Hello,

We sell camera accessories online under our own brand and want a handheld gimbal for smartphones: three motorised axes, a magnetic plate for the phone, folding by hand, with a small tripod. It is for people who film themselves while walking and then put it on a table. We expect 60,000 a year, in the middle of the market, so cost matters but the head must not feel loose.

It must carry phones up to 280 g and hold them with 16 N. The phone side is the common magnet ring, 55 mm outside and 46 mm inside, with a bar magnet below. Take a phone of 149.6 x 71.5 x 8.3 mm as the reference, though buyers will bring longer ones. Each axis should reach 120 degrees a second. We want 300 degrees of pan, a change from portrait to landscape either way, and 60 degrees of tilt up and down in both. A charge should last 5 hours of normal use.

Folded and without its tripod it should fit 190 x 140 x 80 mm. With the tripod, keep it under 500 g. The grip needs the standard 1/4-20 camera thread, and charging is by USB-C with plugs up to 12.35 x 6.5 mm. On the tripod it must stand on a table 5 degrees out of level. It is used indoors and outdoors in dry weather, and it lives in bags with dust in them.

Most of our returns come from parcels and bags: arms that swing about, wires that snag, hinges that work loose. Folded, the arms should stay put, and the boxed product should survive a 1 m drop. No wire may show.

Our maker is a plastics moulder with hand assembly benches. Its moulds take at most three slides, all moving square to the opening, and it can't mould two materials in one piece.

Regards

## Design

**1. Which loads decide**

A 280 g phone weighs 2.75 N, which is little. The hard case is the user pulling the phone off with 16 N, because that force runs through every joint down to the hand. The other hard case is the grip held level, when the head's weight loads the pan axis and the fold hinge.

**2. Three axes through one point behind the phone**

A fork round the phone would carry it from both sides, but would fix the phone's size and fold badly. A one-sided arm suits a magnetic plate, so I take that. Pan, tilt and roll cross in one point 4 mm behind the plate's face. The reference phone's centre is then 8.15 mm from the crossing, and asks at most 2.75 N x 8.15 mm = 0.022 N m.

The tilt motor stands 72 mm from the crossing, less than half the phone's length. With square axes a landscape phone would hit it. I open the angle between tilt and roll to 106 degrees, which sets the motor 20 mm back. A bevel on the roll arm keeps 4.6 mm free behind the phone; the reference lenses stand 3.8 mm proud.

**3. Motors without gears, and a longer one for pan**

Geared motors would be smaller, but their backlash would show in the picture. I use direct drive, with a 28 mm stator in 37 mm housings.

- Tilt and roll: 5 mm stack, 0.07 N m/A x 0.64 A = 0.045 N m. Tilt needs half of that. Roll can hold a 280 g phone 16 mm off centre (0.045 / 2.75).
- Pan: upright it holds nothing. With the grip level I estimate 0.06 N m, too much for the short motor. A 10 mm stack gives 0.12 x 0.64 = 0.077 N m, rated 0.075.

The long motor on all axes would be simpler to stock, but its stator and magnets weigh 40 g against 22 g, and two of the three ride on the arms.

**4. Bearings that take the pull**

Each shaft runs in two 8 x 12 x 3.5 mm ball bearings, static rating 274 N.

- Pan: centres 12.1 mm apart. The upper bearing sees 16 x 119 / 12.1 = 158 N, a safety of 1.7. The short motor's 7.1 mm spacing would give 269 N, which leaves nothing.
- Tilt: 15.4 x 78 / 7.1 = 170 N, a safety of 1.6. This is the lowest of the three.

**5. Wires inside the axes**

Slip rings would allow endless turning, which nobody asks for. Instead a four-wire bus runs through hollow shafts with a 6 mm bore, wide enough for its 5.4 x 1.2 mm plug, and twists there. Lugs and tabs stop pan after 340 degrees, tilt after 341 and roll after 333. At the fold the wires pass a slot and bend round the hinge pin.

**6. A fold hinge that doesn't rattle**

A plain latch needs play to close, and the play would reach the phone. I use two hardened face cams with 30 degree ramps, pressed together by disc springs at 200 N. They push the open arm onto its stop with 200 N x 6 mm x tan 30 = 0.7 N m; friction raises the holding torque to about 1 N m. A level grip asks about 0.4.

Folding loads the pan bearings too. Just before the crests, where the springs reach 270 N, it takes about 1.5 N m, or 17 N at the tilt motor, 90 mm from the hinge. With the other hand on the grip, that puts about 170 N on the upper pan bearing, a safety of 1.6.

Ramps of 50 degrees would hold about 1.9 N m, but put some 300 N on that bearing at each folding, more than its rating.

The same springs press the barrel's rim onto an acetal bush. That resists rocking up to about 200 N x 9 mm = 1.8 N m. The 16 N pull gives 1.6, and with the grip level the head's weight adds about 0.14, so next to nothing is left: a wider rim or stronger springs have to be worked out.

**7. Arms that stay put in the parcel**

Locks with their own levers would add pieces and could be forgotten. Instead the fold does the locking. A 2.6 mm tab on the roll arm drops into a 3.2 mm catch on the pan housing and holds tilt. The bar of the roll arm lies in a saddle on the grip and holds pan. The cams hold the fold. Roll stays free.

**8. Stiff arms from simple moulds**

The main arm, 20 x 11.5 mm, is open at the back for the wires. An open channel twists easily, so each of its four cells has a cross of ribs; the cover closes over them with 2 mm left for wires.

A one-piece roll arm would have two motor cups at 106 degrees, and so need a skew slide, which the maker doesn't have. I split it: the roll housing runs on as a ribbed lid, and three screws close it onto the arm's bar to form a box.

**9. Grip and supply**

The handle is 33 mm wide and about 36 deep, just round an 18650 cell with the main board behind it. The cell holds 3.7 V x 2 Ah = 7.4 Wh; at a mean of 1.2 W that is 6.2 hours before losses. A converter makes 8.4 V for the motors. The joystick, keys, USB-C socket and zoom slider share one board parallel to the sloping panel.

The pan motor sits on a glass-filled seat. Two screws hold it to the front shell, and the head screws clamp its apron between both shells, so the pull doesn't hang on one skin.

**10. A tripod that closes to a handle**

Each leg is a third of a 32 mm cylinder. Open, the feet stand 125.5 mm from the centre, so the tipping edges are 63 mm out. One leg points to the front, where the pan axis stands 24 mm off the grip's centre. Rubber washers, squeezed by a fifth, hold the legs at any angle.

**Making 60,000 a year**

- Load-bearing pieces (pan housing, arms, roll housing, output ring, motor seat, tripod): PA6-GF30, injection moulded, with draft and no more than three slides.
- Shells, covers and plate: PC-ABS, moulded. The shells part at the seam.
- Control panel and light guide: PC. Keys, joystick cap, zoom knob and trigger: ABS. Wire bush: acetal. All are moulded.
- Cams: metal injection moulded steel, hardened. Hinge pin and brass tripod nut: cold headed.
- Bearing tubes and shafts: turned, because bearing seats need it. Rotor bells: drawn steel. Hinge caps and backing ring: blanked from sheet.
- Foam pads, face pad, feet, leg washers and film: die cut. Grip pad: moulded rubber, bonded on, since the maker can't mould it onto the shell.
- Bought: stators, magnets, bearings, springs, cell, switches, socket and screws.

**Assembly and service**

1. Build each motor onto the link that it turns.
2. Join roll housing and roll arm over their lead, then fit the output ring with sensor board, its lead, plate and magnets.
3. Assemble the hinge, with thread-locking adhesive on the nut's thread, hang the arms, draw the other leads through with their plugs on, and close the covers.
4. Put trigger, trigger board, nut, cell and head into the front shell, and the main and panel boards into the rear shell. The leads have slack to be plugged with the shells 45 mm apart.
5. Close four screws, then fit grip pad, panel, joystick cap and zoom knob. Screw on the tripod.

To change the cell, unscrew the tripod, pull off the joystick cap and lift the bonded grip pad and panel, which hide the screws.

**Check against the brief**

- 280 g: met on motor torque; pan with the grip level rests on an estimate, to be checked on weighed links.
- 16 N: the joints bear it with grip and phone upright, where the fold takes 16 N x 96 mm x sin 16 = 0.42 N m of about 1. With the screen facing the floor, a downward pull puts 1.3 N m on the hinge, more than the cams hold. Missed there. With the grip level, the head without its phone adds 0.4 N m - 2.75 N x 96 mm = 0.14 N m, so the fold must hold 1.44. Disc springs of 350 N would hold about 1 x 350 / 200 = 1.75 N m, but as they are stiffer too, folding would take about twice the force and put 2 x 170 = 340 N on the upper pan bearing, which bears 274. Either the fold needs a lock that is released by hand and takes up its own play, or the pan bearings must stand further apart to bear the stronger springs, for which cams, pin, bush and the springs' room have to be checked too; which of them fits has to be worked out.
- 120 degrees a second: to be tested.
- Pan 300 degrees: met, 340. Portrait to landscape either way: met, roll turns from -154 to 179 degrees.
- Tilt 60 degrees both ways: met in portrait, and in landscape for phones up to 150 mm long. Longer ones meet the main arm in landscape, so the controller stops at 20 degrees one way. Nothing senses the phone's length, so the gimbal is delivered with this limit on; both keys held for three seconds free the full range for phones up to 150 mm, or bring the limit back. For longer phones landscape is missed. They need an arm further out, which loads pan and hinge more: will the buyer accept 20 degrees for them?
- 5 hours: not shown. 7.4 Wh / 5 h allows 1.48 W with all losses, and tilt alone takes up to (0.022 / 0.07)² x 8.5 = 0.84 W with a 280 g phone. What boards and converter draw has to be worked out, then the run tested. With the grip always level, 3.4 W leaves about 2 hours.
- Folded size: met, about 166 x 124 x 65 mm, but only with the plate's tail turned along the grip.
- Under 500 g: met; the goal is 410 g, and my sum of the links comes nearer 440.
- 1/4-20 thread and USB-C plug: met, with a brass nut and a 13 x 7 mm recess for the plug.
- 5 degree table: met by estimate, about 10 degrees with the arm at its worst bearing. Even with all the mass 291 mm up and 24 mm toward an edge, twice what the pan axis gives, it is atan((63 - 24) / 291) = 7.6.
- Arms stay put: met for pan, tilt and fold, missed for roll; the carton must hold the plate. In a bag there is no carton, so the folded plate needs a catch; its place, clear of the fingers, has to be worked out.
- 1 m drop and dust: to be tested. The motors have no seals, and grit that passes the 0.8 mm gap at the rim can jam the 0.3 mm air gap; a lip over the rim isn't in the model yet and has to be worked out.
- No visible wire: met. How long the wires last, twisting in the shafts and bending at the fold, is to be tested.
- Magnet ring of 55 x 46 mm with a bar magnet: met. It is specified for 16 N; what remains through the 0.5 mm face pad has to be measured, and a stronger ring chosen if it falls short.
- Head that doesn't feel loose: to be tested; springs take up the play in the fold hinge and the bearings.
- Hinge that works loose: to be tested; its nut is tightened against a shoulder and locked with adhesive.
- Cost: not costed; pieces and bench hours have to be priced before moulds are ordered.

The model that follows doesn't yet have the stronger hold for the open arm, more margin against rocking at the fold, the catch for the folded plate or the lips over the motors' rims; release waits for these, for proof of the 5 hours and for the buyer's answer on long phones.

design.py (build123d, millimetres) builds the pieces and their assembly, and ends with product, the parts list, where each made piece names the folder of its shop programs. Its other words: bodies: what moves as one, the first standing still; joins: how the copies of a body hold; joints: a tree, each at 0 in the pose drawn; after: joints that move first; holds_by: the pair that keeps a setting, or hand, or load; loose: taken away before the rest moves; lifted: off the floor for this move; stops: copies that meet at the end of a range; followers: pushed along until they touch; springs: their two ends; cables: drawn only; order: each copy with the way it comes from, and how far; show: about six seconds of the product at work; carries: the load of its use; yearly: how many are made in a year; spec: the ratings, loads, sizes and flows of such a product; drives: what moves each axis; tools: tool points with their payload. Part 1 of 4:

FILE: design.py
"""Folding three-axis phone gimbal with a magnetic plate, on its tripod."""

import functools
import math
from bisect import bisect
from itertools import accumulate

from build123d import *


# ---- Axes: pan, tilt and roll cross in one point ----
PAN_X, GRIP_FOOT, GRIP_TOP, CROSS_Z = -24, 48, 178, 291
PAN_TURN = 106  # bearing of the fold hinge from +x
HINGE_OUT, HINGE_UP = 45, 17  # from the pan axis and the top of the grip
ARM_LEAN, FOLD_ANGLE = 25, 108
TILT_RISE, TILT_REACH = 7.5, 72  # the tilt motor's gap, from the crossing
ROLL_SETBACK = 9.3  # the roll motor's gap, behind the crossing

# ---- Moulding and screws ----
DRAFT, WALL, RIB, SKIN, EDGE = 0.75, 1.5, 1.2, 1.2, 0.5
SEAM, RUN = 0.1, 0.3  # play of a cover in its recess, and between mouldings that move
SMALL, SMALL_PILOT, SMALL_CLEAR, SMALL_SINK, SMALL_BOSS = 1.7, 1.35, 1.9, 3.6, 3.8  # screws for plastics
LARGE, LARGE_PILOT, LARGE_CLEAR, LARGE_SINK, LARGE_BOSS = 2, 1.6, 2.2, 4.2, 4

# ---- Motor, of one frame size on all axes; z runs from the rim of the fixed housing toward the link that turns ----
HOUSING_D, GAP, BELL_D = 37, 0.8, 33.2
BELL_SHEET, BELL_BEND, BELL_RIM, BELL_FLOOR = 0.8, 1.6, -3.2, 5
STATOR_D, STATOR_BORE, STACK, STACK_Z, SLOTS, AIR_GAP = 28, 14, 5, -3, 12, 0.3
PAN_EXTRA = 5  # the pan motor carries the whole head: its stack, and the span of its bearings, are this much longer
STATOR_YOKE_D, TOOTH, SHOE, SLOT_MOUTH, COIL_WIDTH, COIL_HEAD = 17.2, 2, 0.9, 1.6, 4, 1.5
BEARING_BORE, BEARING_D, BEARING_W, RING, BEARING_PRESS = 8, 12, 3.5, 0.6, 0.01  # MR128ZZ, static rating 274 N
SEAT_Z, TUBE_TOP, FLANGE_D, FLANGE_T, FLANGE_PCD, STATOR_STEP_D, TUBE_WAIST = -8, 2.6, 22, 3, 18, 15.2, 11  # bearing tube
JOURNAL_D, SHAFT_TAIL, SHAFT_NOSE, SHAFT_STEP_D, HUB_D, HUB_T, HUB_PCD = 7.98, -10.8, 7, 9.2, 17, 1.5, 13.4
SHAFT_BORE = 6  # passes the bus's plug, 5.4 by 1.2
WAVE_D, WAVE_T, CLIP_GROOVE, CLIP_D, CLIP_T, CLIP_MOUTH = 9.9, 0.6, 7, 9.6, 0.7, 6.2  # crescent ring for a shaft of 8
SENSE_D, SENSE_T = 11, 1.5  # encoder magnet
STATOR_ROOM_D, ROTOR_ROOM_D, BOARD_ROOM_D, TAIL_HOLE_D, ROTOR_BOSS_TOP = 34.2, 33.5, 33.2, 12, 9.6
PCB, MOTOR_PCB_D, MOTOR_PCB_HOLE, MOTOR_PCB_Z, MOTOR_PCB_PCD = 0.8, 30, 6, -11.3, 26
POST_D, POST_PCD, POST_SPREAD = 1.6, 24, 18  # under the motor board, beside its plugs
LEAD_ANGLE, LEAD_R, LEAD_SLOT, LEAD_NOTCH = 120, 13.6, (5.2, 2.4), 4  # way of the phase leads; it passes their plug, 4.2 by 1.2
HOOK_W, HOOK_T, HOOK_BARB, HOOK_NOSE = 8, 1, 0.45, 1.6  # snap hooks of the motors' covers; their heads pass between board and wall
STUD_D, STUD_GRIP, STUD_PRESS, STUD_BOSS = 2.2, 3, 0.08, 4.4  # studs of the covers, pressed into fluted sockets
STACK_TOP, BELL_TOP, BULKHEAD_Z = STACK_Z + STACK, BELL_FLOOR + BELL_SHEET, SEAT_Z - WALL
CLIP_Z, FLOOR_TOP, HOUSING_R = SEAT_Z - WAVE_T - CLIP_T, BELL_TOP + WALL, HOUSING_D / 2

# ---- Grip ----
GRIP_WALL, GRIP_RIM, PAD_T = 2, 1.4, 0.9
# z, x of the seam, half the width
GRIP_SEAM = [(48, 0.3, 10.5), (50, 0.3, 12.8), (53, 0.2, 14.9), (58, 0, 16), (68, -0.3, 16.3), (90, -1.4, 16.5), (110, -2.3, 16.5), (122, -3.1, 16.7), (132, -4, 17.3),
             (140, -5.1, 17.9), (148, -7.3, 18.2), (155, -10.3, 18.4), (162, -14.2, 18.5), (168, -18.4, 18.5), (174, -22.7, 18.5), (178, -24, 18.5)]
# Sections of a shell: z at the seam; x and z of the crown; fullness; lean of the flanks; half width of the flat on the crown
FRONT_HANDLE = [(48, -10.3, 48.15, 2, 0.3, 0), (49.5, -12.2, 49.5, 2, 0.3, 0), (52, -14.4, 52, 2.1, 0.3, 0), (55, -15.7, 55, 2.2, 0.4, 0), (60, -16.8, 60, 2.3, 0.4, 0),
                (70, -17.5, 70, 2.3, 0.4, 0), (86, -18.6, 86, 2.3, 0.4, 0), (104, -19.9, 105, 2.3, 0.4, 0), (113, -21.1, 118, 2.3, 0.5, 0), (119, -22.5, 128, 2.2, 0.5, 0),
                (123, -24.2, 134, 2.2, 0.5, 0), (126, -26.7, 137.5, 2.1, 0.6, 0), (129, -31, 140.6, 2.1, 0.6, 0), (132, -35.3, 144, 2.1, 0.7, 0), (136, -38.2, 150.5, 2.3, 0.7, 0),
                (139, -40.3, 154.5, 2.7, 0.7, 0)]
FRONT_HEAD = [FRONT_HANDLE[-1], (152, -41.6, 161.5, 2.8, 0.6, 0), (164, -42.4, 169, 2.65, 0.5, 0), (172, -42.5, 174, 2.3, 0.4, 0), (178, -42.5, 178, 2.05, 0.3, 0)]
REAR = [(48, 10.3, 48.15, 2, 0.3, 0), (52.5, 14.7, 52.5, 2.7, 2.5, 1), (55.5, 16.6, 55.5, 3.3, 4.5, 2), (64, 17.1, 64, 3.6, 5.5, 2), (90, 16.6, 90, 3.6, 5.5, 2), (110, 16.1, 110, 3.6, 5.5, 2),
        (122, 16.2, 122, 3.6, 5.2, 2), (129, 16.3, 129, 3.7, 4.4, 4), (134, 14.9, 134, 4, 3.2, 8), (140, 13.2, 140, 4, 2.5, 10.5), (150, 10.4, 150, 4, 2.5, 10.5),
        (160, 7.7, 160, 4, 2.8, 10.5), (165, 6.3, 165, 3.4, 3.4, 8.5), (168.5, 5, 168.5, 2.5, 3, 3.5), (172.5, -0.4, 172.5, 2.15, 1, 0.5), (175.5, -3.7, 175.5, 2.05, 0.4, 0), (178, -5.5, 178, 2.05, 0.3, 0)]
NECK_Z, NECK_SPAN, NECK_LIFT = 140, 8, 0.75  # under the trigger the hollow is lifted by this share of the wall, which keeps the overhang as thick as the rest
PAD_BOTTOM, PAD_TOP, PAD_EDGE_LOW, PAD_EDGE_HIGH, PAD_CORNER = 59, 128, -9.2, -11.9, 8
EYE_Y, EYE_Z, EYE_WIDTH, EYE_HEIGHT = 9.2, 56.7, 3.4, 3
FACET, FACET_SLOPE = [(15.8, 40), (15.7, 106), (16.2, 121), (18.4, 134), (20.4, 141)], 23.5  # y and z of the flat on each flank, at x = 0
GRIP_LUG_R, GRIP_LUG_W, GRIP_LUG_H = 24, 3.8, 8
STOW_PAN, SADDLE_Y, SADDLE_Z, SADDLE_R = -141, (8, 17.6), (173.6, 176), 25.3  # on the far side, it takes the bar's back when folded
FOOT_SCREW_Y, FOOT_SCREW_Z, FOOT_JOINT_X, HEAD_SCREW_Y, HEAD_SCREW_Z, HEAD_JOINT_X, HEAD_BOSS_FLAT = 5.5, 62, -0.1, 10.3, 160.5, -8.2, 7.1
HEAD_RIB_SPREAD = 28  # two ribs in a V tie each boss of the head to the wall
SEAM_TABS, TAB_H, TAB_REACH = (80, 100, 120), 6, 1.6
SEAT_D, SEAT_GROOVE_R, SEAT_PLAY, SEAT_LUG_X, SEAT_LUG_T, SEAT_SCREW_Y, SEAT_SCREW_Z = 32, 15, 0.1, -2.5, 2, 14.6, -5.5
SEAT_PAD_R, SEAT_PAD_W = 14.6, 25.2  # the seat is thicker round the bearing tube's flange
APRON_T, APRON_TOP_W, APRON_W, APRON_NOTCH = 2, 18, 26, 9  # the seat's apron, clamped between the shells
CELL_D, CELL_L, CELL_X, CELL_Z, CRADLES = 18.4, 67.5, -4.6, 66.5, (74, 90, 106, 122)  # 18650 with its protection
MAIN_PCB_X, MAIN_PCB_Z, MAIN_PCB_W, MAIN_PCB_L, MAIN_PCB_T = 9.6, 97, 19, 58, 1
MAIN_SCREWS = [(-6.8, 26.3), (6.8, 26.3), (-6.8, -8), (6.8, -8)]
FOAM_W, FOAM_L, FOAM_T, FOAM_AT = 6, 6, 5, (-8.5, 7.5)  # squeezed by 1, they hold the cell in its cradle
TRIPOD_THREAD, TRIPOD_PITCH = 6.35, 1.27  # 1/4-20 UNC to ISO 1222
NUT_AF, NUT_T, NUT_SPIGOT_D, NUT_SETBACK = 11, 4, 8.5, 0.4  # set back, so that the stud clamps the shells
TRIGGER_W, TRIGGER_H, TRIGGER_Z, TRIGGER_CORNER, TRIGGER_STOP_X, TRIGGER_EAR = 12.6, 13, 151.2, 3.5, -32, 1.3
TRIGGER_FACE = [(-40.7, 158), (-40.3, 151.5), (-41, 146.3)]  # top, hollow and lip
TRIGGER_CHIN, TRIGGER_CROWN, TRIGGER_STEM = (-35, 144.4), 13, 2.4
TRIGGER_STROKE, TRIGGER_PCB_X, TRIGGER_SWITCH_Z, TRIGGER_SCREWS = 0.9, -26.2, 152, [(-10.2, 2.5), (10.2, 2.5)]
TRIGGER_PCB_OUTLINE = [(-7.5, -4.5), (7.5, -4.5), (12.6, 0), (12.6, 5.3), (-12.6, 5.3), (-12.6, 0)]

# ---- Control panel; its origin is on its face, at the joystick ----
PANEL_X, PANEL_Z, PANEL_SLOPE = 9.3, 156, 15.5
PANEL_W, PANEL_TOP, PANEL_BOTTOM, PANEL_TOP_R, PANEL_BOTTOM_R = 26, 12, -28, 8.5, 12
STICK_CAP_D, STICK_CAP_Z, STICK_CAP_T, STICK_D, STICK_HOLE, STICK_SWING = 15.5, 1.2, 2.6, 4.5, 8, 8
STICK_BODY, STICK_BODY_H, STICK_PIVOT_Z, STICK_PEG, STICK_PEG_Z, STICK_SLEEVE_D = 11, 4.8, -4.9, 2.5, (-1.8, 1.8), 5.5
KEY_D, KEY_X, KEY_Y, KEY_PROUD, KEY_FLANGE_D, KEY_FLANGE_T, KEY_STEM, KEY_TRAVEL = 7, 5.5, -14.8, 1, 8.4, 0.9, 2.2, 0.25
KEY_PAD_D, KEY_PAD_T, KEY_PAD_ROOM = 3.5, 1, 0.7  # foam between stem and switch takes up the mouldings' scatter
SWITCH_L, SWITCH_W, SWITCH_BODY_H, SWITCH_H, PLUNGER_D = 4.2, 3.2, 1.8, 2.5, 2
LAMP_W, LAMP_H, LAMP_Y, LAMP_DEPTH = 8, 1.6, -21.4, 6.8
PANEL_PCB_Z, PANEL_PCB_T, PILOT_DEPTH = -9.1, 1, 4.6
PANEL_PCB_OUTLINE = [(-10, -23.2), (10, -23.2), (12.1, -8), (12.1, 3), (5.6, 3), (5.6, 7), (-5.6, 7), (-5.6, 3), (-12.1, 3), (-15.7, -0.6), (-15.7, -12), (-12.1, -14)]
PANEL_SCREWS = [(9.8, 0), (-7.6, -20.8), (7.6, -20.8)]
USB_Y, USB_MOUTH_X, USB_W, USB_H, USB_L, USB_DEPTH, USB_SHEET = -6.3, -16.9, 8.94, 3.16, 6.8, 6.2, 0.3  # USB Type-C receptacle GCT USB4125, mouth 8.34 x 2.56
USB_SEAT, USB_SEAT_R, USB_SEAT_X = (13, 7), 2, USB_MOUTH_X - 0.3  # flat for the overmould of a USB Type-C plug, 12.35 x 6.5, which stops 0.45 before the mouth
ZOOM_Y, ZOOM_FLOOR_X, ZOOM_WELL, ZOOM_KNOB, ZOOM_TRAVEL, ZOOM_STEM = -6.9, 16.2, (15.4, 5.4), (11.6, 4.8, 1.5), 1.5, 3.5  # zoom slider in the far flank
ZOOM_SWITCH_X, ZOOM_SWITCH, ZOOM_LEVER, ZOOM_LEVER_L = 11, (3.5, 8.4, 3.6), 1.5, 2

# ---- Pan housing and fold hinge ----
FORK_W, CHEEK_R, CHEEK_INSIDE, CHEEK_SLOPE = 28, 11.8, 10.3, 33
NECK_FLAT, WELL_D, WELL_END, TROUGH_FRONT = 33, 33.6, 33.45, 34.55
BARREL_R, BARREL_W = 10.3, 15
CAP_INSET, CAP_FRONT, CAP_T, CAP_LEDGE = 1.5, 32, 1, 1
CHEEK_WEB, CHEEK_POCKET_R, CHEEK_FLOOR = 2.5, 9.1, 11.6
WIRE_WINDOW, WIRE_WINDOW_Y = [(33, 4.5), (36.5, 5.5), (36.5, 9), (34.3, 12), (33, 12)], 6  # from the well into the cheek
WIRE_SLOT, WIRE_SLOT_R, WIRE_SLOT_ANGLE, WIRE_ROOM_D, WIRE_HUB_D = (6.8, 2.6), 6, -120, 16.4, 8.2  # through cheek and bush, and round the pin; all pass the plug
PAN_CAP_STUDS = [(-7, 12), (-7, -12), (21.5, 8.2), (21.5, -8.2)]
PAN_CAP_D, RAMP_FROM, RAMP_TO, RAMP_H = 35, 22, 29, 1.8
CATCH_R, CATCH_SLOT, CATCH_MOUTH, CATCH_WAIST_Z, CATCH_RIM = 23.6, 3.2, 9.6, 10, 1.3
PAN_LUG_ANGLE, PAN_LUG_R, PAN_LUG_SIZE, PAN_LUG_Z = -24, 22.7, 3, -1.6
CAM_D, CAM_T, CAM_KEY_W, CAM_KEY_R, CAM_KEYWAY_R, CAM_PLAY, CAM_PRESS = 14.4, 2.5, 3, 8.5, 8.8, 0.1, 0.08  # four keys with radial flanks
LOBE_IN, LOBE_OUT, LOBE_H, LOBE_RAMP, LOBE_BITE, LOBE_ARC = 5, 7, 0.9, 30, 0.5, 36
PIVOT_D, PIVOT_PLAY, PIVOT_HEAD_D, PIVOT_HEAD_AF, PIVOT_HEAD_T = 5, 0.2, 9, 8, 1.3  # through both cheeks
PIVOT_END_D, PIVOT_END, PIVOT_THREAD, HINGE_NUT_T = 4, 12.8, 3.8, 2.2  # M4; the nut draws the fixed cam onto the pin's shoulder, which sets the springs
DISC_D, DISC_BORE, DISC_T, DISCS, DISC_STACK = 12.5, 5.2, 0.5, 6, 4.05  # DIN 2093, 5.1 free: 200 N as fitted, 270 N on the crests
SHIM_D, SHIM_BORE, SHIM_T, BARREL_WEB = 14, 8, 0.5, 2.4  # DIN 988, under the springs
BUSH_D, BUSH_T, BUSH_POST_D, BUSH_POST_H, BUSH_POSTS = 20, 1, 2, 1.6, (0, 120)
CHEEK_BOSS = BARREL_W / 2 + RUN
CAM_FACE = CHEEK_BOSS - 2 * LOBE_H + LOBE_BITE
DISC_Z = CAM_FACE - CAM_T - DISC_STACK
SOCKET_Z = DISC_Z - SHIM_T
CAM_BACK, PIVOT_SEAT = CHEEK_BOSS + CHEEK_WEB, -BARREL_W / 2 - BUSH_T - CHEEK_WEB

# ---- Main arm ----
ARM_W, ARM_T, ARM_FLARE, ARM_KNEE, ARM_BLEND, TILT_CUP, ARM_FACE_Z = 20, 11.5, 20, 30, 0.6, 16, -3.8
ARM_STEP, ARM_STEP_FROM, ARM_STEP_TO, ARM_RELIEF = 2.2, 23, 17.5, [(21.5, -0.5), (9.5, 6.5)]
ARM_RIM, ARM_WALL, ARM_RIB, ARM_RIB_GAP = 1.1, 1.8, 1.2, 2  # the wires lie in the gap between ribs and cover
ARM_CELLS, ARM_WIRE_Y = (19, 35, 50, 65, 79), 4.4  # a cross of ribs in each cell makes the arm stiff in torsion
ARM_LUG_X, ARM_LUG_Y, ARM_LUG_SIZE, ARM_LUG_TOP = 20.9, -3.3, 3.3, 2.8

# ---- Roll arm, output ring and plate ----
ROLL_CUP, ROLL_CROWN, TILT_ROTOR_TOP, BAR_INSIDE, BAR_BLEND = 15.2, 0.8, 18, 8.5, 2
TILT_TAB_R, TILT_TAB_W, TILT_TAB_TOP = 21.8, 2.6, 9
ROLL_LUG_ANGLE, ROLL_LUG_R, ROLL_LUG_W, ROLL_LUG_H = 60, 20.6, 3, 3
BAR_CHANNEL, BAR_WINDOW, NOTCH_W, BAR_LEDGE = 21.4, (11, 14.8, 6.6), 6.6, 1
LID_T, LID_SINK, LID_RIB, LID_RIB_H, BAR_SCREWS = 2, 0.9, 1.4, 2.8, (28, 37, 45)  # the roll housing runs on as the bar's lid
LABEL_W, LABEL_ENDS, LABEL_T = 14, (23.5, 49.5), 0.25  # the film over its screws
RING_TAB_ANGLE, RING_TAB_R, RING_TAB_W, RING_TAB_Z, RING_TAB_TAPER = 220, 20.7, 6.2, -1.9, 2.8
PLATE_D, PLATE_T, TAIL_W, TAIL_END, TAIL_BLEND, FACE_PAD_T = 61, 6, 13, 48, 4, 0.5
MAGNET_D, MAGNET_BORE, MAGNET_T, BACKING_T, BAR_MAGNET, BAR_MAGNET_AT = 55, 46, 1.5, 0.5, (6, 14), 38.5  # MagSafe and Qi2 pattern
PLATE_WALL, TURRET_R, PLATE_PCD, PLATE_SEAT, IMU_Z, IMU_PCB_D, IMU_HOLE_D = 1.3, 16.8, 24, 0.8, 9.7, 30.6, 16
PLATE_FRONT = FLOOR_TOP + PLATE_T - FACE_PAD_T

# ---- Wires and plugs; a plug is x and y on its board, and the bearing at which its wires leave ----
WIRE, PHASE_WIRE, CELL_WIRE, FLAT_CABLE = 0.6, 0.5, 0.7, 0.3  # bus and cell: AWG 28 of 19 strands, in FEP
PLUG_PITCH, PLUG_H, PLUG_REACH, PLUG_FAN = 1.2, 0.9, 2.3, 8  # Molex Pico-EZmate; close wires spread to its pitch over the last length
BUS_IN_R, BUS_OUT_R, PHASE_PLUG_R, SENSOR_PLUG_R, SENSOR_PLUG_ANGLE = 10.5, 10.9, 8.9, 11.5, -30
CELL_PLUG, BUS_PLUG, MAIN_FLAT_PLUG = (-4.2, 13.4, 90), (4.8, 13.4, 90), (0, 19.6, 90)
PANEL_FLAT_PLUG, PANEL_TRIGGER_PLUG, TRIGGER_PLUG = (0, -13, -90), (3.6, -1.5, 90), (-3.6, 0, 90)

# ---- Phone ----
PHONE_H, PHONE_W, PHONE_T, PHONE_CORNER = 149.6, 71.5, 8.3, 11
BUMP, BUMP_H, BUMP_INSET, LENS_D, LENS_H, LENS_PITCH = 38.5, 2.2, 2.5, 15.5, 1.6, 18
LENS_ROOM = 4.6  # behind the phone's back, kept free all round the roll
PHONE_KEYS, PHONE_KEY_W, SIM_TRAY = ((45.8, 6.3), (33, 11), (19.7, 11)), 3, (-11.2, 16.3)

# ---- Tripod ----
HUB_R, HUB_BOTTOM, HUB_SEAM_Z, HUB_ROUND, HUB_CHAMFER, HUB_TAPER, HUB_WALL, HUB_CORE_D = 16, 27, 30, 3, 1.5, 1.8, 1.6, 7
FORK_HALF, FORK_TOP, HUB_SCREW_R = 8.9, 42.4, 11.9
BOLT_AF, BOLT_HEAD, BOLT_L, HUB_RELIEF, HUB_RELIEF_R = 11.1, 4, 6.35, 0.2, (5.2, 9)
LEG_BEARINGS, LEG_SPREAD, LEG_PIN_R, LEG_PIN_Z, LEG_PIN_D, LEG_PIN_L = (180, 300, 60), 76, 10.5, 33.9, 3, 17
LEG_PIN_HEAD_D, LEG_KNURL_D, LEG_KNURL_L = 4.2, 3.1, 2.6
LEG_ROOT, LEG_TIP, LEG_HALF, LEG_KEEL, LEG_WALL, LEG_RIB, LEG_CELL, LEG_CELLS = 7.6, 127.7, 13.2, -9, 2, 1.3, 26.4, 4
TONGUE_W, TONGUE_FLAT = 11, 5.2
LEG_HOLE, LEG_WASHER_D, LEG_WASHER_T, LEG_WASHER_SINK = 3.2, 7.5, 1, 0.6  # rubber, bonded in its seat; the fork squeezes it by a fifth
FORK_LEAD_IN = 0.5
LEG_PANEL, LEG_PANEL_W, LEG_GROOVE, LEG_GROOVE_DEPTH = (18.5, 116), 13.5, 0.7, 0.35
FOOT_AT, FOOT_L, FOOT_W, FOOT_T, SOLE_FROM, SOLE_RIBS = 125.5, 11, 18, 1.5, 107.5, (0, 4.2, 8.4, 14)
TONGUE_R = HUB_R - LEG_PIN_R


def sin(degrees):
    return math.sin(math.radians(degrees))


def cos(degrees):
    return math.cos(math.radians(degrees))


def tan(degrees):
    return math.tan(math.radians(degrees))


def polar(r, degrees):
    return (r * cos(degrees), r * sin(degrees))


def thirds(diameter, start):
    return [polar(diameter / 2, start + 120 * k) for k in range(3)]


# ---- Where the links lie ----
CROSSING = Vector(PAN_X, 0, CROSS_Z)
SEAT = Pos(PAN_X, 0, GRIP_TOP)
PAN = SEAT * Rot(0, 0, PAN_TURN)
HINGE_IN_PAN = Pos(HINGE_OUT, 0, HINGE_UP) * Rot(-90, 0, 0)
HINGE = PAN * HINGE_IN_PAN
TILT = PAN * Pos(0, 0, CROSS_Z - GRIP_TOP) * Rot(0, TILT_RISE - 90, 0) * Pos(0, 0, -TILT_REACH) * Rot(0, 0, 180)
TILT_OUT = (TILT.position - CROSSING).normalized()
ROLL = Plane(CROSSING - Vector(ROLL_SETBACK, 0, 0), x_dir=(0, TILT_OUT.Y, TILT_OUT.Z), z_dir=(1, 0, 0)).location
PLATE = Plane(ROLL.position, x_dir=(0, 1, 0), z_dir=(1, 0, 0)).location
ARM_SKEW = math.degrees(math.asin(-TILT_OUT.X))  # tilt and roll stand this much wider than square
ROTOR_IN_ROLL = Pos(0, 0, ROLL_SETBACK) * Rot(0, ARM_SKEW - 90, 0) * Pos(0, 0, -TILT_REACH) * Rot(0, 0, 180)
ROTOR = ROLL * ROTOR_IN_ROLL
STOWED = PAN * Rot(0, 0, STOW_PAN) * HINGE_IN_PAN * Rot(0, 0, -FOLD_ANGLE) * HINGE.inverse() * TILT
BELL_IN_RING = Rot(0, 0, 30)
STATORS, ROTORS, EXTRAS = (SEAT, TILT, ROLL), (PAN, ROTOR, PLATE * BELL_IN_RING), (PAN_EXTRA, 0, 0)
BARREL = (TILT.inverse() * HINGE).position
LEG_PIN_FACE = FORK_HALF - (LEG_PIN_Z - HUB_BOTTOM) * tan(1.5)
ARM_BEND = ARM_LEAN - TILT_RISE
PANEL = Plane((PANEL_X, 0, PANEL_Z), x_dir=(0, 1, 0), z_dir=(cos(PANEL_SLOPE), 0, sin(PANEL_SLOPE))).location
MAIN_PCB = Plane((MAIN_PCB_X, 0, MAIN_PCB_Z), x_dir=(0, -1, 0), z_dir=(-1, 0, 0)).location
TRIGGER_PCB = Plane((TRIGGER_PCB_X, 0, TRIGGER_SWITCH_Z), x_dir=(0, -1, 0), z_dir=(-1, 0, 0)).location
LEG_IN_HUB = Pos(LEG_PIN_R, 0, LEG_PIN_Z) * Rot(0, 90 - LEG_SPREAD, 0)
LEGS = [Rot(0, 0, bearing) * LEG_IN_HUB for bearing in LEG_BEARINGS]
UP = (Align.CENTER, Align.CENTER, Align.MIN)
DOWN = (Align.CENTER, Align.CENTER, Align.MAX)


# ---- Sketches and features that many pieces use ----
def outline(points, plane=Plane.XY):
    """A closed sketch through points (u, v), or (u, v, radius) at a rounded corner."""
    with BuildSketch(plane) as sketch:
        with BuildLine():
            Polyline([p[:2] for p in points], close=True)
        make_face()
        for p in points:
            if len(p) > 2:
                fillet(sketch.vertices().sort_by_distance((*p[:2], 0))[0], p[2])
    face = sketch.sketch.face()
    return face if face.normal_at().dot(plane.z_dir) > 0 else -face


def side_view(points):
    return outline(points, Plane.XZ)


def oblong(u0, u1, v0, v1, plane=Plane.XY, radius=0):
    return outline([(u, v, radius)[:3 if radius else 2] for u, v in ((u0, v0), (u1, v0), (u1, v1), (u0, v1))], plane)


def level(z):
    return Plane.XY.offset(z)


def station(x):
    return Plane.YZ.offset(x)


def peg(d, start, end, at=(0, 0), plane=Plane.XY, draft=DRAFT):
    """A boss or core pin along the plane's normal: d across at start, and drafted toward end."""
    foot = Plane(plane.from_local_coords((*at, start)), x_dir=plane.x_dir, z_dir=plane.z_dir * (1 if end > start else -1))
    length = abs(end - start)
    return Solid.make_cone(d / 2, d / 2 - length * tan(draft), length, foot) if draft else Solid.make_cylinder(d / 2, length, foot)


def bore(d, start, end, at=(0, 0), plane=Plane.XY):
    return peg(d, start, end, at, plane, 0)


def mouth(d, start, way, at=(0, 0), plane=Plane.XY, size=0.3):
    """The lead-in of a hole d across that begins at start and runs that way."""
    return peg(d + 2 * size, start, start + 1.5 * size * way, at, plane, 45)


def slab(x0, x1, y0, y1, z0, z1):
    return Solid.make_box(abs(x1 - x0), abs(y1 - y0), abs(z1 - z0), Plane((min(x0, x1), min(y0, y1), min(z0, z1))))


def grown(face, amount):
    return Face(face.outer_wire().offset_2d(amount, kind=Kind.INTERSECTION))


# ---- Screws and pins ----
def pan_head_screw(d, length, head_d, head_h, point):
    with BuildPart() as screw:
        tip = (0.1 * d, 0.8 * d) if point else (0.38 * d, 0.12 * d)
        revolve(side_view([(0, -length), (tip[0], -length), (d / 2, tip[1] - length), (d / 2, 0), (head_d / 2, 0), (head_d / 2, head_h, 0.55 * head_h), (0, head_h)]), Axis.Z)
        with BuildSketch(level(head_h)):
            Rectangle(0.55 * head_d, 0.22 * d)
            Rectangle(0.22 * d, 0.55 * head_d)
        extrude(amount=-0.55 * head_h, mode=Mode.SUBTRACT)
    return screw.part


def make_motor_screw():
    return pan_head_screw(LARGE, 4, 4, 0.8, False)


def make_short_screw():
    return pan_head_screw(SMALL, 5, 3.2, 1.4, True)


def make_long_screw():
    return pan_head_screw(SMALL, 6, 3.2, 1.4, True)


def make_wafer_screw():
    return pan_head_screw(SMALL, 6, 3.2, 0.6, True)


def make_head_screw():
    return pan_head_screw(LARGE, 10, 3.8, 1.65, True)


def make_shell_screw():
    return pan_head_screw(LARGE, 8, 3.8, 1.65, True)


def ring(outside, inside, z0, z1):
    with BuildPart() as part:
        revolve(oblong(inside / 2, outside / 2, z0, z1, Plane.XZ), Axis.Z)
    return part.part


# ---- Motor ----
def stator_core(extra):
    shoe_r = STATOR_D / 2 - SHOE
    with BuildPart() as stator:
        with BuildSketch(level(STACK_Z)):
            Circle(STATOR_D / 2)
            Circle(shoe_r, mode=Mode.SUBTRACT)
            with PolarLocations(STATOR_D / 2, SLOTS, 180 / SLOTS):
                Rectangle(4 * SHOE, SLOT_MOUTH, mode=Mode.SUBTRACT)
            with PolarLocations((STATOR_BORE / 2 + shoe_r) / 2 + SHOE / 2, SLOTS):
                Rectangle(shoe_r - STATOR_BORE / 2, TOOTH)
            Circle(STATOR_YOKE_D / 2)
            Circle(STATOR_BORE / 2, mode=Mode.SUBTRACT)
        extrude(amount=STACK + extra)
        coil = oblong(-COIL_WIDTH / 2, COIL_WIDTH / 2, STACK_Z - COIL_HEAD, STACK_TOP + extra + COIL_HEAD, station(STATOR_YOKE_D / 2 + RUN), COIL_HEAD)
        with PolarLocations(0, SLOTS):
            add(Solid.extrude(coil, (shoe_r - STATOR_YOKE_D / 2 - 2 * RUN, 0, 0)))
    return stator.part


def make_stator():
    return stator_core(0)


def make_pan_stator():
    return stator_core(PAN_EXTRA)


def magnet_ring(extra):
    return ring(BELL_D - 2 * BELL_SHEET - 0.06, STATOR_D + 2 * AIR_GAP, STACK_Z, STACK_TOP + extra)


def make_magnet_ring():
    return magnet_ring(0)


def make_pan_magnet_ring():
    return magnet_ring(PAN_EXTRA)


def rotor_bell(extra):
    outer, inner, floor, top = BELL_D / 2, BELL_D / 2 - BELL_SHEET, BELL_FLOOR + extra, BELL_TOP + extra
    with BuildPart() as bell:
        revolve(side_view([(0, floor), (inner, floor, BELL_BEND), (inner, BELL_RIM), (outer, BELL_RIM), (outer, top, BELL_BEND + BELL_SHEET), (0, top)]), Axis.Z)
        with BuildSketch(level(floor)):
            Circle(BEARING_BORE / 2 + SEAM / 2)
            with Locations(*thirds(HUB_PCD, 60)):
                Circle(SMALL_CLEAR / 2)
        extrude(amount=BELL_SHEET, mode=Mode.SUBTRACT)
    return bell.part


def make_rotor_bell():
    return rotor_bell(0)


def make_pan_rotor_bell():
    return rotor_bell(PAN_EXTRA)


def bearing_tube(extra):
    seat, waist, neck, step, flange, c = (BEARING_D - BEARING_PRESS) / 2, TUBE_WAIST / 2, STATOR_BORE / 2 - 0.02, STATOR_STEP_D / 2, FLANGE_D / 2, RUN
    top = TUBE_TOP + extra
    with BuildPart() as tube:
        revolve(side_view([(seat + c, SEAT_Z), (flange - c, SEAT_Z), (flange, SEAT_Z + c), (flange, SEAT_Z + FLANGE_T), (step, SEAT_Z + FLANGE_T), (step, STACK_Z), (neck, STACK_Z),
                           (neck, top - c), (neck - c, top), (seat + c, top), (seat, top - c), (seat, top - BEARING_W), (waist, top - BEARING_W),
                           (waist, SEAT_Z + BEARING_W), (seat, SEAT_Z + BEARING_W), (seat, SEAT_Z + c)]), Axis.Z)
        with BuildSketch(level(SEAT_Z)):
            with Locations(*thirds(FLANGE_PCD, 0)):
                Circle(LARGE / 2)  # M2
        extrude(amount=FLANGE_T, mode=Mode.SUBTRACT)
    return tube.part


def make_bearing_tube():
    return bearing_tube(0)


def make_pan_bearing_tube():
    return bearing_tube(PAN_EXTRA)


def motor_shaft(extra):
    hole, journal, nose, groove, step, hub, c = SHAFT_BORE / 2, JOURNAL_D / 2, BEARING_BORE / 2, CLIP_GROOVE / 2, SHAFT_STEP_D / 2, HUB_D / 2, RUN
    shoulder, floor, end = TUBE_TOP + extra, BELL_FLOOR + extra, SHAFT_NOSE + extra
    with BuildPart() as shaft:
        revolve(side_view([(hole + c, SHAFT_TAIL), (journal - c, SHAFT_TAIL), (journal, SHAFT_TAIL + c), (journal, CLIP_Z), (groove, CLIP_Z), (groove, CLIP_Z + CLIP_T + 0.05),
                           (journal, CLIP_Z + CLIP_T + 0.05), (journal, shoulder), (step, shoulder), (step, floor - HUB_T), (hub, floor - HUB_T), (hub, floor),
                           (nose, floor), (nose, end - c), (nose - c, end), (hole + c, end), (hole, end - c), (hole, SHAFT_TAIL + c)]), Axis.Z)
        with BuildSketch(level(floor)):
            with Locations(*thirds(HUB_PCD, 60)):
                Circle(SMALL_CLEAR / 2)
        extrude(amount=-HUB_T, mode=Mode.SUBTRACT)
    return shaft.part


def make_motor_shaft():
    return motor_shaft(0)


def make_pan_motor_shaft():
    return motor_shaft(PAN_EXTRA)


def make_inner_ring():
    return ring(BEARING_BORE + 2 * RING, BEARING_BORE, 0, BEARING_W)


def make_outer_ring():
    shield, lip, outside, c = BEARING_BORE / 2 + RING + 0.03, BEARING_D / 2 - RING, BEARING_D / 2, 0.15
    with BuildPart() as part:
        revolve(side_view([(shield, RUN), (lip, RUN), (lip, 0), (outside - c, 0), (outside, c), (outside, BEARING_W - c), (outside - c, BEARING_W), (lip, BEARING_W),
                           (lip, BEARING_W - RUN), (shield, BEARING_W - RUN)]), Axis.Z)
    return part.part


def make_wave_washer():
    return ring(WAVE_D, BEARING_BORE + SEAM, SEAT_Z - WAVE_T, SEAT_Z)


def make_clip():
    with BuildPart() as clip:
        with BuildSketch():
            Circle(CLIP_D / 2)
            Circle(CLIP_GROOVE / 2, mode=Mode.SUBTRACT)
            add(oblong(0, CLIP_D, -CLIP_MOUTH / 2, CLIP_MOUTH / 2), mode=Mode.SUBTRACT)
        extrude(amount=CLIP_T)
    return clip.part


def make_encoder_magnet():
    return ring(SENSE_D, BEARING_BORE + 0.04, CLIP_Z - SENSE_T, CLIP_Z)


def make_motor_board():
    with BuildPart() as board:
        with BuildSketch():
            Circle(MOTOR_PCB_D / 2)
            Circle(MOTOR_PCB_HOLE / 2, mode=Mode.SUBTRACT)
            with Locations(*thirds(MOTOR_PCB_PCD, 60)):
                Circle(SMALL_CLEAR / 2, mode=Mode.SUBTRACT)
            with Locations(polar(MOTOR_PCB_D / 2, -LEAD_ANGLE)):
                Circle(LEAD_NOTCH / 2, mode=Mode.SUBTRACT)
        extrude(amount=PCB)
    return board.part


def stator_seat():
    """On the bulkhead of a fixed housing: the pilot for the bearing tube and bosses and posts for the board."""
    with BuildPart() as seat:
        pilot = FLANGE_D / 2 + SEAM / 2
        revolve(side_view([(pilot, SEAT_Z - RUN), (pilot + RIB, SEAT_Z - RUN), (pilot + RIB, SEAT_Z + RIB), (pilot + RUN, SEAT_Z + RIB), (pilot, SEAT_Z + RIB - RUN)]), Axis.Z)
        with Locations(*thirds(MOTOR_PCB_PCD, 60)):
            add(bore(SMALL_BOSS, MOTOR_PCB_Z, SEAT_Z + WALL))
        with Locations(*thirds(POST_PCD, POST_SPREAD), *thirds(POST_PCD, -POST_SPREAD)):
            add(peg(POST_D, BULKHEAD_Z + RUN, MOTOR_PCB_Z, draft=2))
    return seat.part


def slot_at(size, radius, angle, z0, z1):
    """A slot that lies square to its radius."""
    with BuildSketch(level(z0)) as sketch:
        with Locations(polar(radius, angle)):
            SlotOverall(*size, rotation=angle + 90)
    return Solid.extrude(sketch.sketch.face(), (0, 0, z1 - z0))


def stator_holes():
    return [bore(TAIL_HOLE_D, BULKHEAD_Z - 1, SEAT_Z + 1), slot_at(LEAD_SLOT, LEAD_R, LEAD_ANGLE, BULKHEAD_Z - 1, SEAT_Z + 2),
            *[bore(LARGE_CLEAR, BULKHEAD_Z - 1, SEAT_Z + 1, at) for at in thirds(FLANGE_PCD, 0)],
            *[bore(SMALL_PILOT, MOTOR_PCB_Z - 1, SEAT_Z + 2, at) for at in thirds(MOTOR_PCB_PCD, 60)]]


def stator_rooms(back):
    """The pockets on both sides of the bulkhead."""
    return [peg(STATOR_ROOM_D, SEAT_Z, 1, draft=-DRAFT), peg(BOARD_ROOM_D, BULKHEAD_Z, back - 1, draft=-DRAFT)]


def rotor_room(extra=0):
    """The pocket of a turning link that takes the bell, with its lead-in."""
    return [peg(ROTOR_ROOM_D, BELL_TOP + extra, 0, draft=-DRAFT), mouth(ROTOR_ROOM_D + SEAM + 2 * extra * tan(DRAFT), GAP, 1)]


def rotor_bosses(extra=0):
    return [peg(SMALL_BOSS, FLOOR_TOP + extra - RUN, ROTOR_BOSS_TOP + extra, at) for at in thirds(HUB_PCD, 60)]


def rotor_holes(extra=0):
    return [bore(BEARING_BORE + SEAM, BELL_TOP, FLOOR_TOP + extra + 1), *[bore(SMALL_PILOT, BELL_TOP, ROTOR_BOSS_TOP + extra + 1, at) for at in thirds(HUB_PCD, 60)]]


# ---- What holds the covers ----
def cover_hooks(root):
    """Two hooks that reach through the bulkhead and snap behind the step of the stator's pocket."""
    outer = BOARD_ROOM_D / 2 - SEAM / 2
    inner, barb, nose = outer - HOOK_T, outer + HOOK_BARB, SEAT_Z + HOOK_NOSE
    with BuildPart() as hooks:
        revolve(side_view([(inner - SEAM, root - RUN), (outer, root - RUN), (outer, SEAT_Z), (outer + SEAM, SEAT_Z), (barb, SEAT_Z + SEAM), (barb, SEAT_Z + RUN), (outer - SEAM, nose), (inner, nose)]), Axis.Z)
        extrude(oblong(-HOOK_W / 2, HOOK_W / 2, -HOUSING_R, HOUSING_R, level(root - RUN)), TILT_CUP, taper=DRAFT, mode=Mode.INTERSECT)
    return hooks.solids()


def hook_windows():
    with BuildPart() as windows:
        add(ring(BOARD_ROOM_D, BOARD_ROOM_D - 2 * (HOOK_T + HOOK_BARB + SEAM), BULKHEAD_Z - SEAM, SEAT_Z + SEAM))
        Box(HOOK_W + RUN, HOUSING_D, HOUSING_D, mode=Mode.INTERSECT)
    return windows.solids()


def stud(at, root, tip):
    way = math.copysign(1, tip - root)
    return bore(STUD_D, root, tip - way * RUN, at) + peg(STUD_D, tip - way * RUN, tip, at, draft=40)


def stud_socket(at, top, way):
    """Three flutes leave three lands, which give to the stud."""
    with BuildSketch(level(top - way)) as sketch:
        with Locations(at):
            Circle((STUD_D - STUD_PRESS) / 2)
            with PolarLocations(STUD_D / 3, 3):
                Circle(STUD_D / 4)
    return Solid.extrude(sketch.sketch.face(), (0, 0, way * (1 + STUD_GRIP + RUN)))


# ---- Skin of the grip ----
def through(stations, rows, s):
    """The row at s, on curves that pass through the given rows and never overshoot them."""
    rates = [[(v - u) / (t1 - t0) for u, v in zip(a, b)] for a, b, t0, t1 in zip(rows, rows[1:], stations, stations[1:])]
    slopes = [rates[0], *([2 * p * q / (p + q) if p * q > 0 else 0 for p, q in zip(a, b)] for a, b in zip(rates, rates[1:])), rates[-1]]
    k = min(max(bisect(stations, s) - 1, 0), len(rows) - 2)
    h = stations[k + 1] - stations[k]
    t = min(max((s - stations[k]) / h, 0), 1)
    return [(1 + 2 * t) * (1 - t) ** 2 * a + t * (1 - t) ** 2 * h * p + t * t * (3 - 2 * t) * b + t * t * (t - 1) * h * q for a, b, p, q in zip(rows[k], rows[k + 1], slopes[k], slopes[k + 1])]


def seam_at(z):
    """x of the seam and half the width of the grip."""
    return through([row[0] for row in GRIP_SEAM], [row[1:] for row in GRIP_SEAM], z)


def half_section(seam, crown, half, fullness, lean, flat):
    """A D-shaped section from the seam out to the crown."""
    quarter = [k * 90 / 200 for k in range(200)]
    rise = [sin(t) ** (2 / fullness) for t in quarter]
    side = [(flat + (half - flat - lean * r) * cos(t) ** (2 / fullness), r) for t, r in zip(quarter, rise)] + [(flat, 1)] * (flat > 0.01)
    fine = [seam + (crown - seam) * r + Vector(0, y, 0) for y, r in side + [(0, 1)] + [(-y, r) for y, r in side[::-1]]]
    run = [0, *accumulate((b - a).length for a, b in zip(fine, fine[1:]))]
    steps = 20
    spots = [(bisect(run, s := run[-1] * k / steps) - 1, s) for k in range(1, steps)]
    points = [fine[0], *(fine[i] + (fine[i + 1] - fine[i]) * ((s - run[i]) / (run[i + 1] - run[i])) for i, s in spots), fine[-1]]
    ways = [((crown - seam) * way - Vector(0, lean, 0)).normalized() * (run[-1] / steps) for way in (1, -1)]
    return Wire([Edge.make_spline(points, ways, parameters=list(range(steps + 1)), scale=False), Edge.make_line(fine[-1], fine[0])])


def grip_loft(rows, side, depth, count):
    """Half of the grip, depth under its skin. With a depth it runs on past the seam and out of the top."""
    run = [0, *accumulate(math.dist(a[1:3], b[1:3]) for a, b in zip(rows, rows[1:]))]
    start = 1.4 * depth if rows[0][0] == GRIP_FOOT else 0
    sections = []
    for k in range(count):
        s = start + (run[-1] - start) * k / (count - 1)
        z, x, crown_z, fullness, lean, flat = through(run, rows, s)
        if depth and k == 0 and start:
            z, crown_z = GRIP_FOOT + depth - 0.15, GRIP_FOOT + depth + 0.05
        seam_x, half = seam_at(z)
        seam, crown = Vector(seam_x + side * SEAM, 0, z), Vector(x, 0, crown_z)
        if depth:
            before, after = through(run, rows, s - 2), through(run, rows, s + 2)
            out, along = (crown - seam).normalized(), Vector(after[1] - before[1], 0, after[2] - before[2]).normalized()
            flare = (seam_at(z + 1)[1] - seam_at(z - 1)[1]) / 2
            thinning = max(0, 1 - (GRIP_TOP - crown_z) / 8)  # the wall thins to the rim round the rotor
            wall = depth * (1 - thinning * (1 - GRIP_RIM / GRIP_WALL))
            steep = 1 if rows[0] is FRONT_HEAD[0] or rows is FRONT_HANDLE and k == count - 1 else min(1 / out.cross(along).length, 1.8)
            crown -= out * wall * (steep + (1 - steep) * thinning ** 4)
            if rows is FRONT_HANDLE:
                crown += Vector(0, 0, NECK_LIFT * depth * cos(90 * min(abs(crown_z - NECK_Z) / NECK_SPAN, 1)) ** 2)
            seam -= out * 0.6 * depth
            half, flat = half - wall * math.hypot(1, flare) + 0.03 * depth, flat * 0.93
            if k == count - 1 and rows[-1][0] == GRIP_TOP:
                seam, crown = seam + Vector(0, 0, 0.2 * depth), crown + Vector(0, 0, 0.2 * depth)
        sections.append(half_section(seam, crown, half, fullness, lean, flat))
    return Solid.make_loft(sections)


@functools.cache
def front_body(depth=0):
    return grip_loft(FRONT_HANDLE, -1, depth, 40).fuse(grip_loft(FRONT_HEAD, -1, depth, 15), glue=True).solid()


@functools.cache
def rear_body(depth=0):
    return grip_loft(REAR, 1, depth, 48)


# ---- Grip ----
FOOT_SCREWS = [(side * FOOT_SCREW_Y, FOOT_SCREW_Z) for side in (-1, 1)]
HEAD_SCREWS = [(side * HEAD_SCREW_Y, HEAD_SCREW_Z) for side in (-1, 1)]
SEAT_SCREWS = [(side * SEAT_SCREW_Y, GRIP_TOP + SEAT_SCREW_Z) for side in (-1, 1)]
SEAT_LUG_Y, SEAT_LUG_TOP = SEAT_D / 2 + RUN, SEAT_SCREW_Z + SMALL_SINK / 2
APRON_X, APRON_BACK = HEAD_JOINT_X - PAN_X, HEAD_JOINT_X + APRON_T
APRON_FACE = Plane((APRON_X, 0, HEAD_SCREW_Z - GRIP_TOP), z_dir=(cos(0.5), 0, sin(0.5)))  # drafted
SEAT_LOW, SEAT_HIGH = GRIP_TOP + BULKHEAD_Z - SEAT_PLAY, GRIP_TOP + SEAT_Z + SEAT_PLAY
NUT_Z, MID_WALL, SCREW_SEAT = GRIP_FOOT + GRIP_WALL, 1.4, 1.6
FRONT_END, REAR_END = PAN_X - HOUSING_R - 1, 18


def web(y0, y1, z0, z1, tip, root):
    """A rib along x, with these sizes at its tip and drafted toward its root."""
    grow = abs(root - tip) * tan(DRAFT)
    return Solid.make_loft([oblong(y0, y1, z0, z1, station(tip)).outer_wire(), oblong(y0 - grow, y1 + grow, z0 - grow, z1 + grow, station(root)).outer_wire()], ruled=True)


def nut_cage(tip, root):
    inside, roof = NUT_AF / 2 + RUN / 2, NUT_Z + NUT_T + RUN / 2
    return [web(-inside - 1, inside + 1, roof, roof + 1, tip, root), *[web(y, y + 1, NUT_Z - 1, roof + 1, tip, root) for y in (inside, -inside - 1)]]


def pad_area(gap):
    corners = [(FRONT_END, PAD_BOTTOM - gap), (PAD_EDGE_LOW + gap, PAD_BOTTOM - gap, PAD_CORNER - 2), (PAD_EDGE_HIGH + gap, PAD_TOP + gap - 0.3, PAD_CORNER), (FRONT_END, PAD_TOP + gap + 0.7)]
    return Solid.extrude(outline(corners, Plane.XZ.offset(-HOUSING_R - 1)), (0, -HOUSING_D - 2, 0))


def trigger_outline(x, gap=0):
    half_w, half_h = TRIGGER_W / 2 + gap, TRIGGER_H / 2 + gap
    return oblong(-half_w, half_w, TRIGGER_Z - half_h, TRIGGER_Z + half_h, station(x), TRIGGER_CORNER + gap)


def bell_room(side):
    """A shell's half of the mouth in which the pan rotor runs, as wide as in the other motors' housings and drafted toward the seam.."""
    r, reach = STATOR_ROOM_D / 2, 3
    x, y = side * r * sin(DRAFT), r * cos(DRAFT)
    with BuildSketch(Plane((PAN_X, 0, GRIP_TOP + BELL_RIM - RUN))) as sketch:
        with BuildLine():
            ThreePointArc((x, y), (side * r, 0), (x, -y))
            Polyline((x, -y), (x - side * reach, -y - reach * tan(DRAFT)), (x - side * reach, y + reach * tan(DRAFT)), (x, y))
        make_face()
    return Solid.extrude(sketch.sketch.face(), (0, 0, 1 - BELL_RIM))


def flank_facet():
    with BuildSketch(station(0)) as profile:
        with BuildLine():
            Polyline(FACET[-1], (HOUSING_D, FACET[-1][1]), (HOUSING_D, FACET[0][1]), *FACET[:2])
            Spline(FACET[1:], tangents=[(0, 1), (0.3, 1)])
        make_face()
    slope = Vector(1, -tan(FACET_SLOPE), 0)
    return Solid.extrude(Pos(slope * -4) * profile.sketch.face(), slope * (REAR_END + 4))

def make_front_shell():
    with BuildPart() as shell:
        add(front_body())
        add(pad_area(SEAM) - front_body(PAD_T), mode=Mode.SUBTRACT)
        add(front_body(GRIP_WALL), mode=Mode.SUBTRACT)
        with BuildPart():  # ribs and bosses
            for z in CRADLES:
                add(web(-HOUSING_R, HOUSING_R, z - 0.5, z + 0.5, CELL_X, PAN_X))
            add(bore(CELL_D + SEAM, CELL_Z, CELL_Z + CELL_L, (CELL_X, 0)), mode=Mode.SUBTRACT)
            add(web(-FOOT_SCREW_Y, FOOT_SCREW_Y, FOOT_SCREW_Z + 2.8, CELL_Z - 0.15, CELL_X, PAN_X))
            add(web(-FOOT_SCREW_Y, FOOT_SCREW_Y, CELL_Z + CELL_L + 0.2, CELL_Z + CELL_L + 1.2, CELL_X - 4, PAN_X - 2))
            with BuildPart():  # groove for the motor seat
                add(slab(FRONT_END, PAN_X - 3, -HOUSING_R, HOUSING_R, SEAT_LOW - RIB, SEAT_HIGH + RIB))
                add(bore(2 * SEAT_GROOVE_R, SEAT_LOW - 2, SEAT_HIGH + 2, (PAN_X, 0)), mode=Mode.SUBTRACT)
            for y, z in HEAD_SCREWS:
                add(peg(LARGE_BOSS, HEAD_JOINT_X, FRONT_END, (y, z), Plane.YZ, -DRAFT))
                for turn in (-HEAD_RIB_SPREAD, HEAD_RIB_SPREAD):
                    add(Pos(0, y, z) * Rot(turn, 0, 0) * web(*sorted((0, y)), -RIB / 2, RIB / 2, seam_at(z + LARGE_BOSS)[0], FRONT_END))
            for y, z in SEAT_SCREWS:
                add(web(*sorted((y - math.copysign(SMALL_SINK / 2 - SEAM, y), math.copysign(HOUSING_R, y))), SEAT_HIGH + RUN, z + SMALL_SINK / 2, PAN_X + SEAT_LUG_X, FRONT_END))
            for at in FOOT_SCREWS:
                add(peg(LARGE_SINK + 2 * RIB, FOOT_JOINT_X, PAN_X, at, Plane.YZ, -DRAFT))
            add(nut_cage(-SEAM, PAN_X))
            extrude(trigger_outline(TRIGGER_STOP_X, RUN + RIB), -12, taper=-DRAFT)
            for x, y in TRIGGER_SCREWS:
                add(peg(SMALL_BOSS, TRIGGER_PCB_X - PCB, FRONT_END, (x, TRIGGER_SWITCH_Z + y), Plane.YZ, -DRAFT))
                add(web(*sorted((x, x * 0.7)), TRIGGER_SWITCH_Z + y - 1.4, TRIGGER_SWITCH_Z + y + 1.4, TRIGGER_STOP_X - SEAM, FRONT_END))
            add(front_body(MID_WALL), mode=Mode.INTERSECT)
        for at in HEAD_SCREWS:  # the bosses run on past the seam, to the seat's apron
            add(peg(LARGE_BOSS, HEAD_JOINT_X, PAN_X, at, Plane.YZ, -DRAFT))
        with BuildPart():  # stop for the pan axis
            root, tip, low = PAN_X - HOUSING_R + 0.9, PAN_X - GRIP_LUG_R, GRIP_TOP - GRIP_LUG_H
            extrude(side_view([(root, GRIP_TOP - SEAM), (tip, GRIP_TOP - 0.2, 2.2), (tip, low + 2, 2), (root - 1.2, low), (root, low - 2)]), GRIP_LUG_W, both=True)
            add(web(-GRIP_LUG_W / 2, GRIP_LUG_W / 2, low - 3, GRIP_TOP + 1, tip - 0.1, root + 0.1), mode=Mode.INTERSECT)
        with BuildPart():  # saddle that locks the pan axis when folded, clear of the trigger
            add(web(*SADDLE_Y, *SADDLE_Z, PAN_X - SADDLE_R, PAN_X - 3))
            add(bore(2 * SADDLE_R, SEAT_HIGH, GRIP_TOP, (PAN_X, 0)), mode=Mode.INTERSECT)
            add([STOWED * bore(HOUSING_D, 0, TILT_REACH), bore(HOUSING_D - GRIP_RIM, SEAT_HIGH, GRIP_TOP, (PAN_X, 0))], mode=Mode.SUBTRACT)
        with BuildPart(mode=Mode.SUBTRACT):
            extrude(trigger_outline(TRIGGER_STOP_X + 4, RUN - 0.1), -16, taper=-DRAFT)
            for y in (-EYE_Y, EYE_Y):  # eyes for a wrist strap
                extrude(oblong(y - EYE_WIDTH / 2, y + EYE_WIDTH / 2, EYE_Z - EYE_HEIGHT / 2, EYE_Z + EYE_HEIGHT / 2, station(-5), EDGE), -15, taper=-DRAFT)
            add(bore(NUT_SPIGOT_D + SEAM, GRIP_FOOT - 1, NUT_Z + 0.5))
            for at in FOOT_SCREWS:
                add([peg(LARGE_SINK, FOOT_JOINT_X - SCREW_SEAT, PAN_X, at, Plane.YZ, -DRAFT), bore(LARGE_CLEAR, FOOT_JOINT_X - 2, FOOT_JOINT_X + 1, at, Plane.YZ)])
            for at in HEAD_SCREWS:
                add(peg(LARGE_PILOT + SEAM, HEAD_JOINT_X, HEAD_JOINT_X - 7.5, at, Plane.YZ))
            add([bore(SEAT_D + 2 * SEAT_PLAY, SEAT_LOW, SEAT_HIGH, (PAN_X, 0)), bell_room(-1)])
            add(web(-SEAT_LUG_Y - SEAT_PLAY, SEAT_LUG_Y + SEAT_PLAY, SEAT_LOW, GRIP_TOP + SEAT_LUG_TOP + SEAT_PLAY, PAN_X + SEAT_LUG_X, APRON_BACK))  # room for the seat's lugs
            for at in SEAT_SCREWS:
                add(bore(SMALL_PILOT, PAN_X + SEAT_LUG_X, PAN_X + SEAT_LUG_X - PILOT_DEPTH, at, Plane.YZ))
            for x, y in TRIGGER_SCREWS:
                add(bore(SMALL_PILOT, TRIGGER_PCB_X, TRIGGER_PCB_X - 5.6, (x, TRIGGER_SWITCH_Z + y), Plane.YZ))
    return shell.part


def panel_outline(z, gap=0):
    half = PANEL_W / 2 + gap
    top, bottom = PANEL_TOP + gap, PANEL_BOTTOM - gap
    return outline([(-half, bottom, PANEL_BOTTOM_R), (half, bottom, PANEL_BOTTOM_R), (half, top, PANEL_TOP_R), (-half, top, PANEL_TOP_R)], level(z))


def on_panel(x, y, z):
    return (PANEL * Pos(x, y, z)).position


def usb_mouth(x, gap):
    """The outline of the socket, across the panel's x."""
    with BuildSketch(station(x)) as sketch:
        with Locations((USB_Y, PANEL_PCB_Z - USB_H / 2)):
            RectangleRounded(USB_W + 2 * gap, USB_H + 2 * gap, 1.25 + gap)
    return sketch.sketch.face()


def usb_seat(x):
    """The room that the plug's overmould takes, across the panel's x."""
    (width, height), z = USB_SEAT, PANEL_PCB_Z - USB_H / 2
    return oblong(USB_Y - width / 2, USB_Y + width / 2, z - height / 2, z + height / 2, station(x), USB_SEAT_R)


def usb_opening():
    return PANEL * (Solid.extrude(usb_mouth(USB_MOUTH_X + 3, 0.25), (-6, 0, 0)) + Solid.extrude(usb_seat(USB_SEAT_X), (-3, 0, 0)))


def zoom_outline(size, x, radius=None):
    """A rounded oblong about the zoom slider's middle, across the panel's x."""
    z = PANEL_PCB_Z - ZOOM_SWITCH[2] / 2
    return oblong(ZOOM_Y - size[0] / 2, ZOOM_Y + size[0] / 2, z - size[1] / 2, z + size[1] / 2, station(x), size[1] / 2 - SEAM if radius is None else radius)


def zoom_opening():
    slot = (ZOOM_STEM + 2 * ZOOM_TRAVEL + 2 * RUN, ZOOM_STEM + 2 * RUN)
    return Solid.extrude(zoom_outline(ZOOM_WELL, ZOOM_FLOOR_X), (3, 0, 0)) + Solid.extrude(zoom_outline(slot, ZOOM_FLOOR_X, EDGE), (-3, 0, 0))
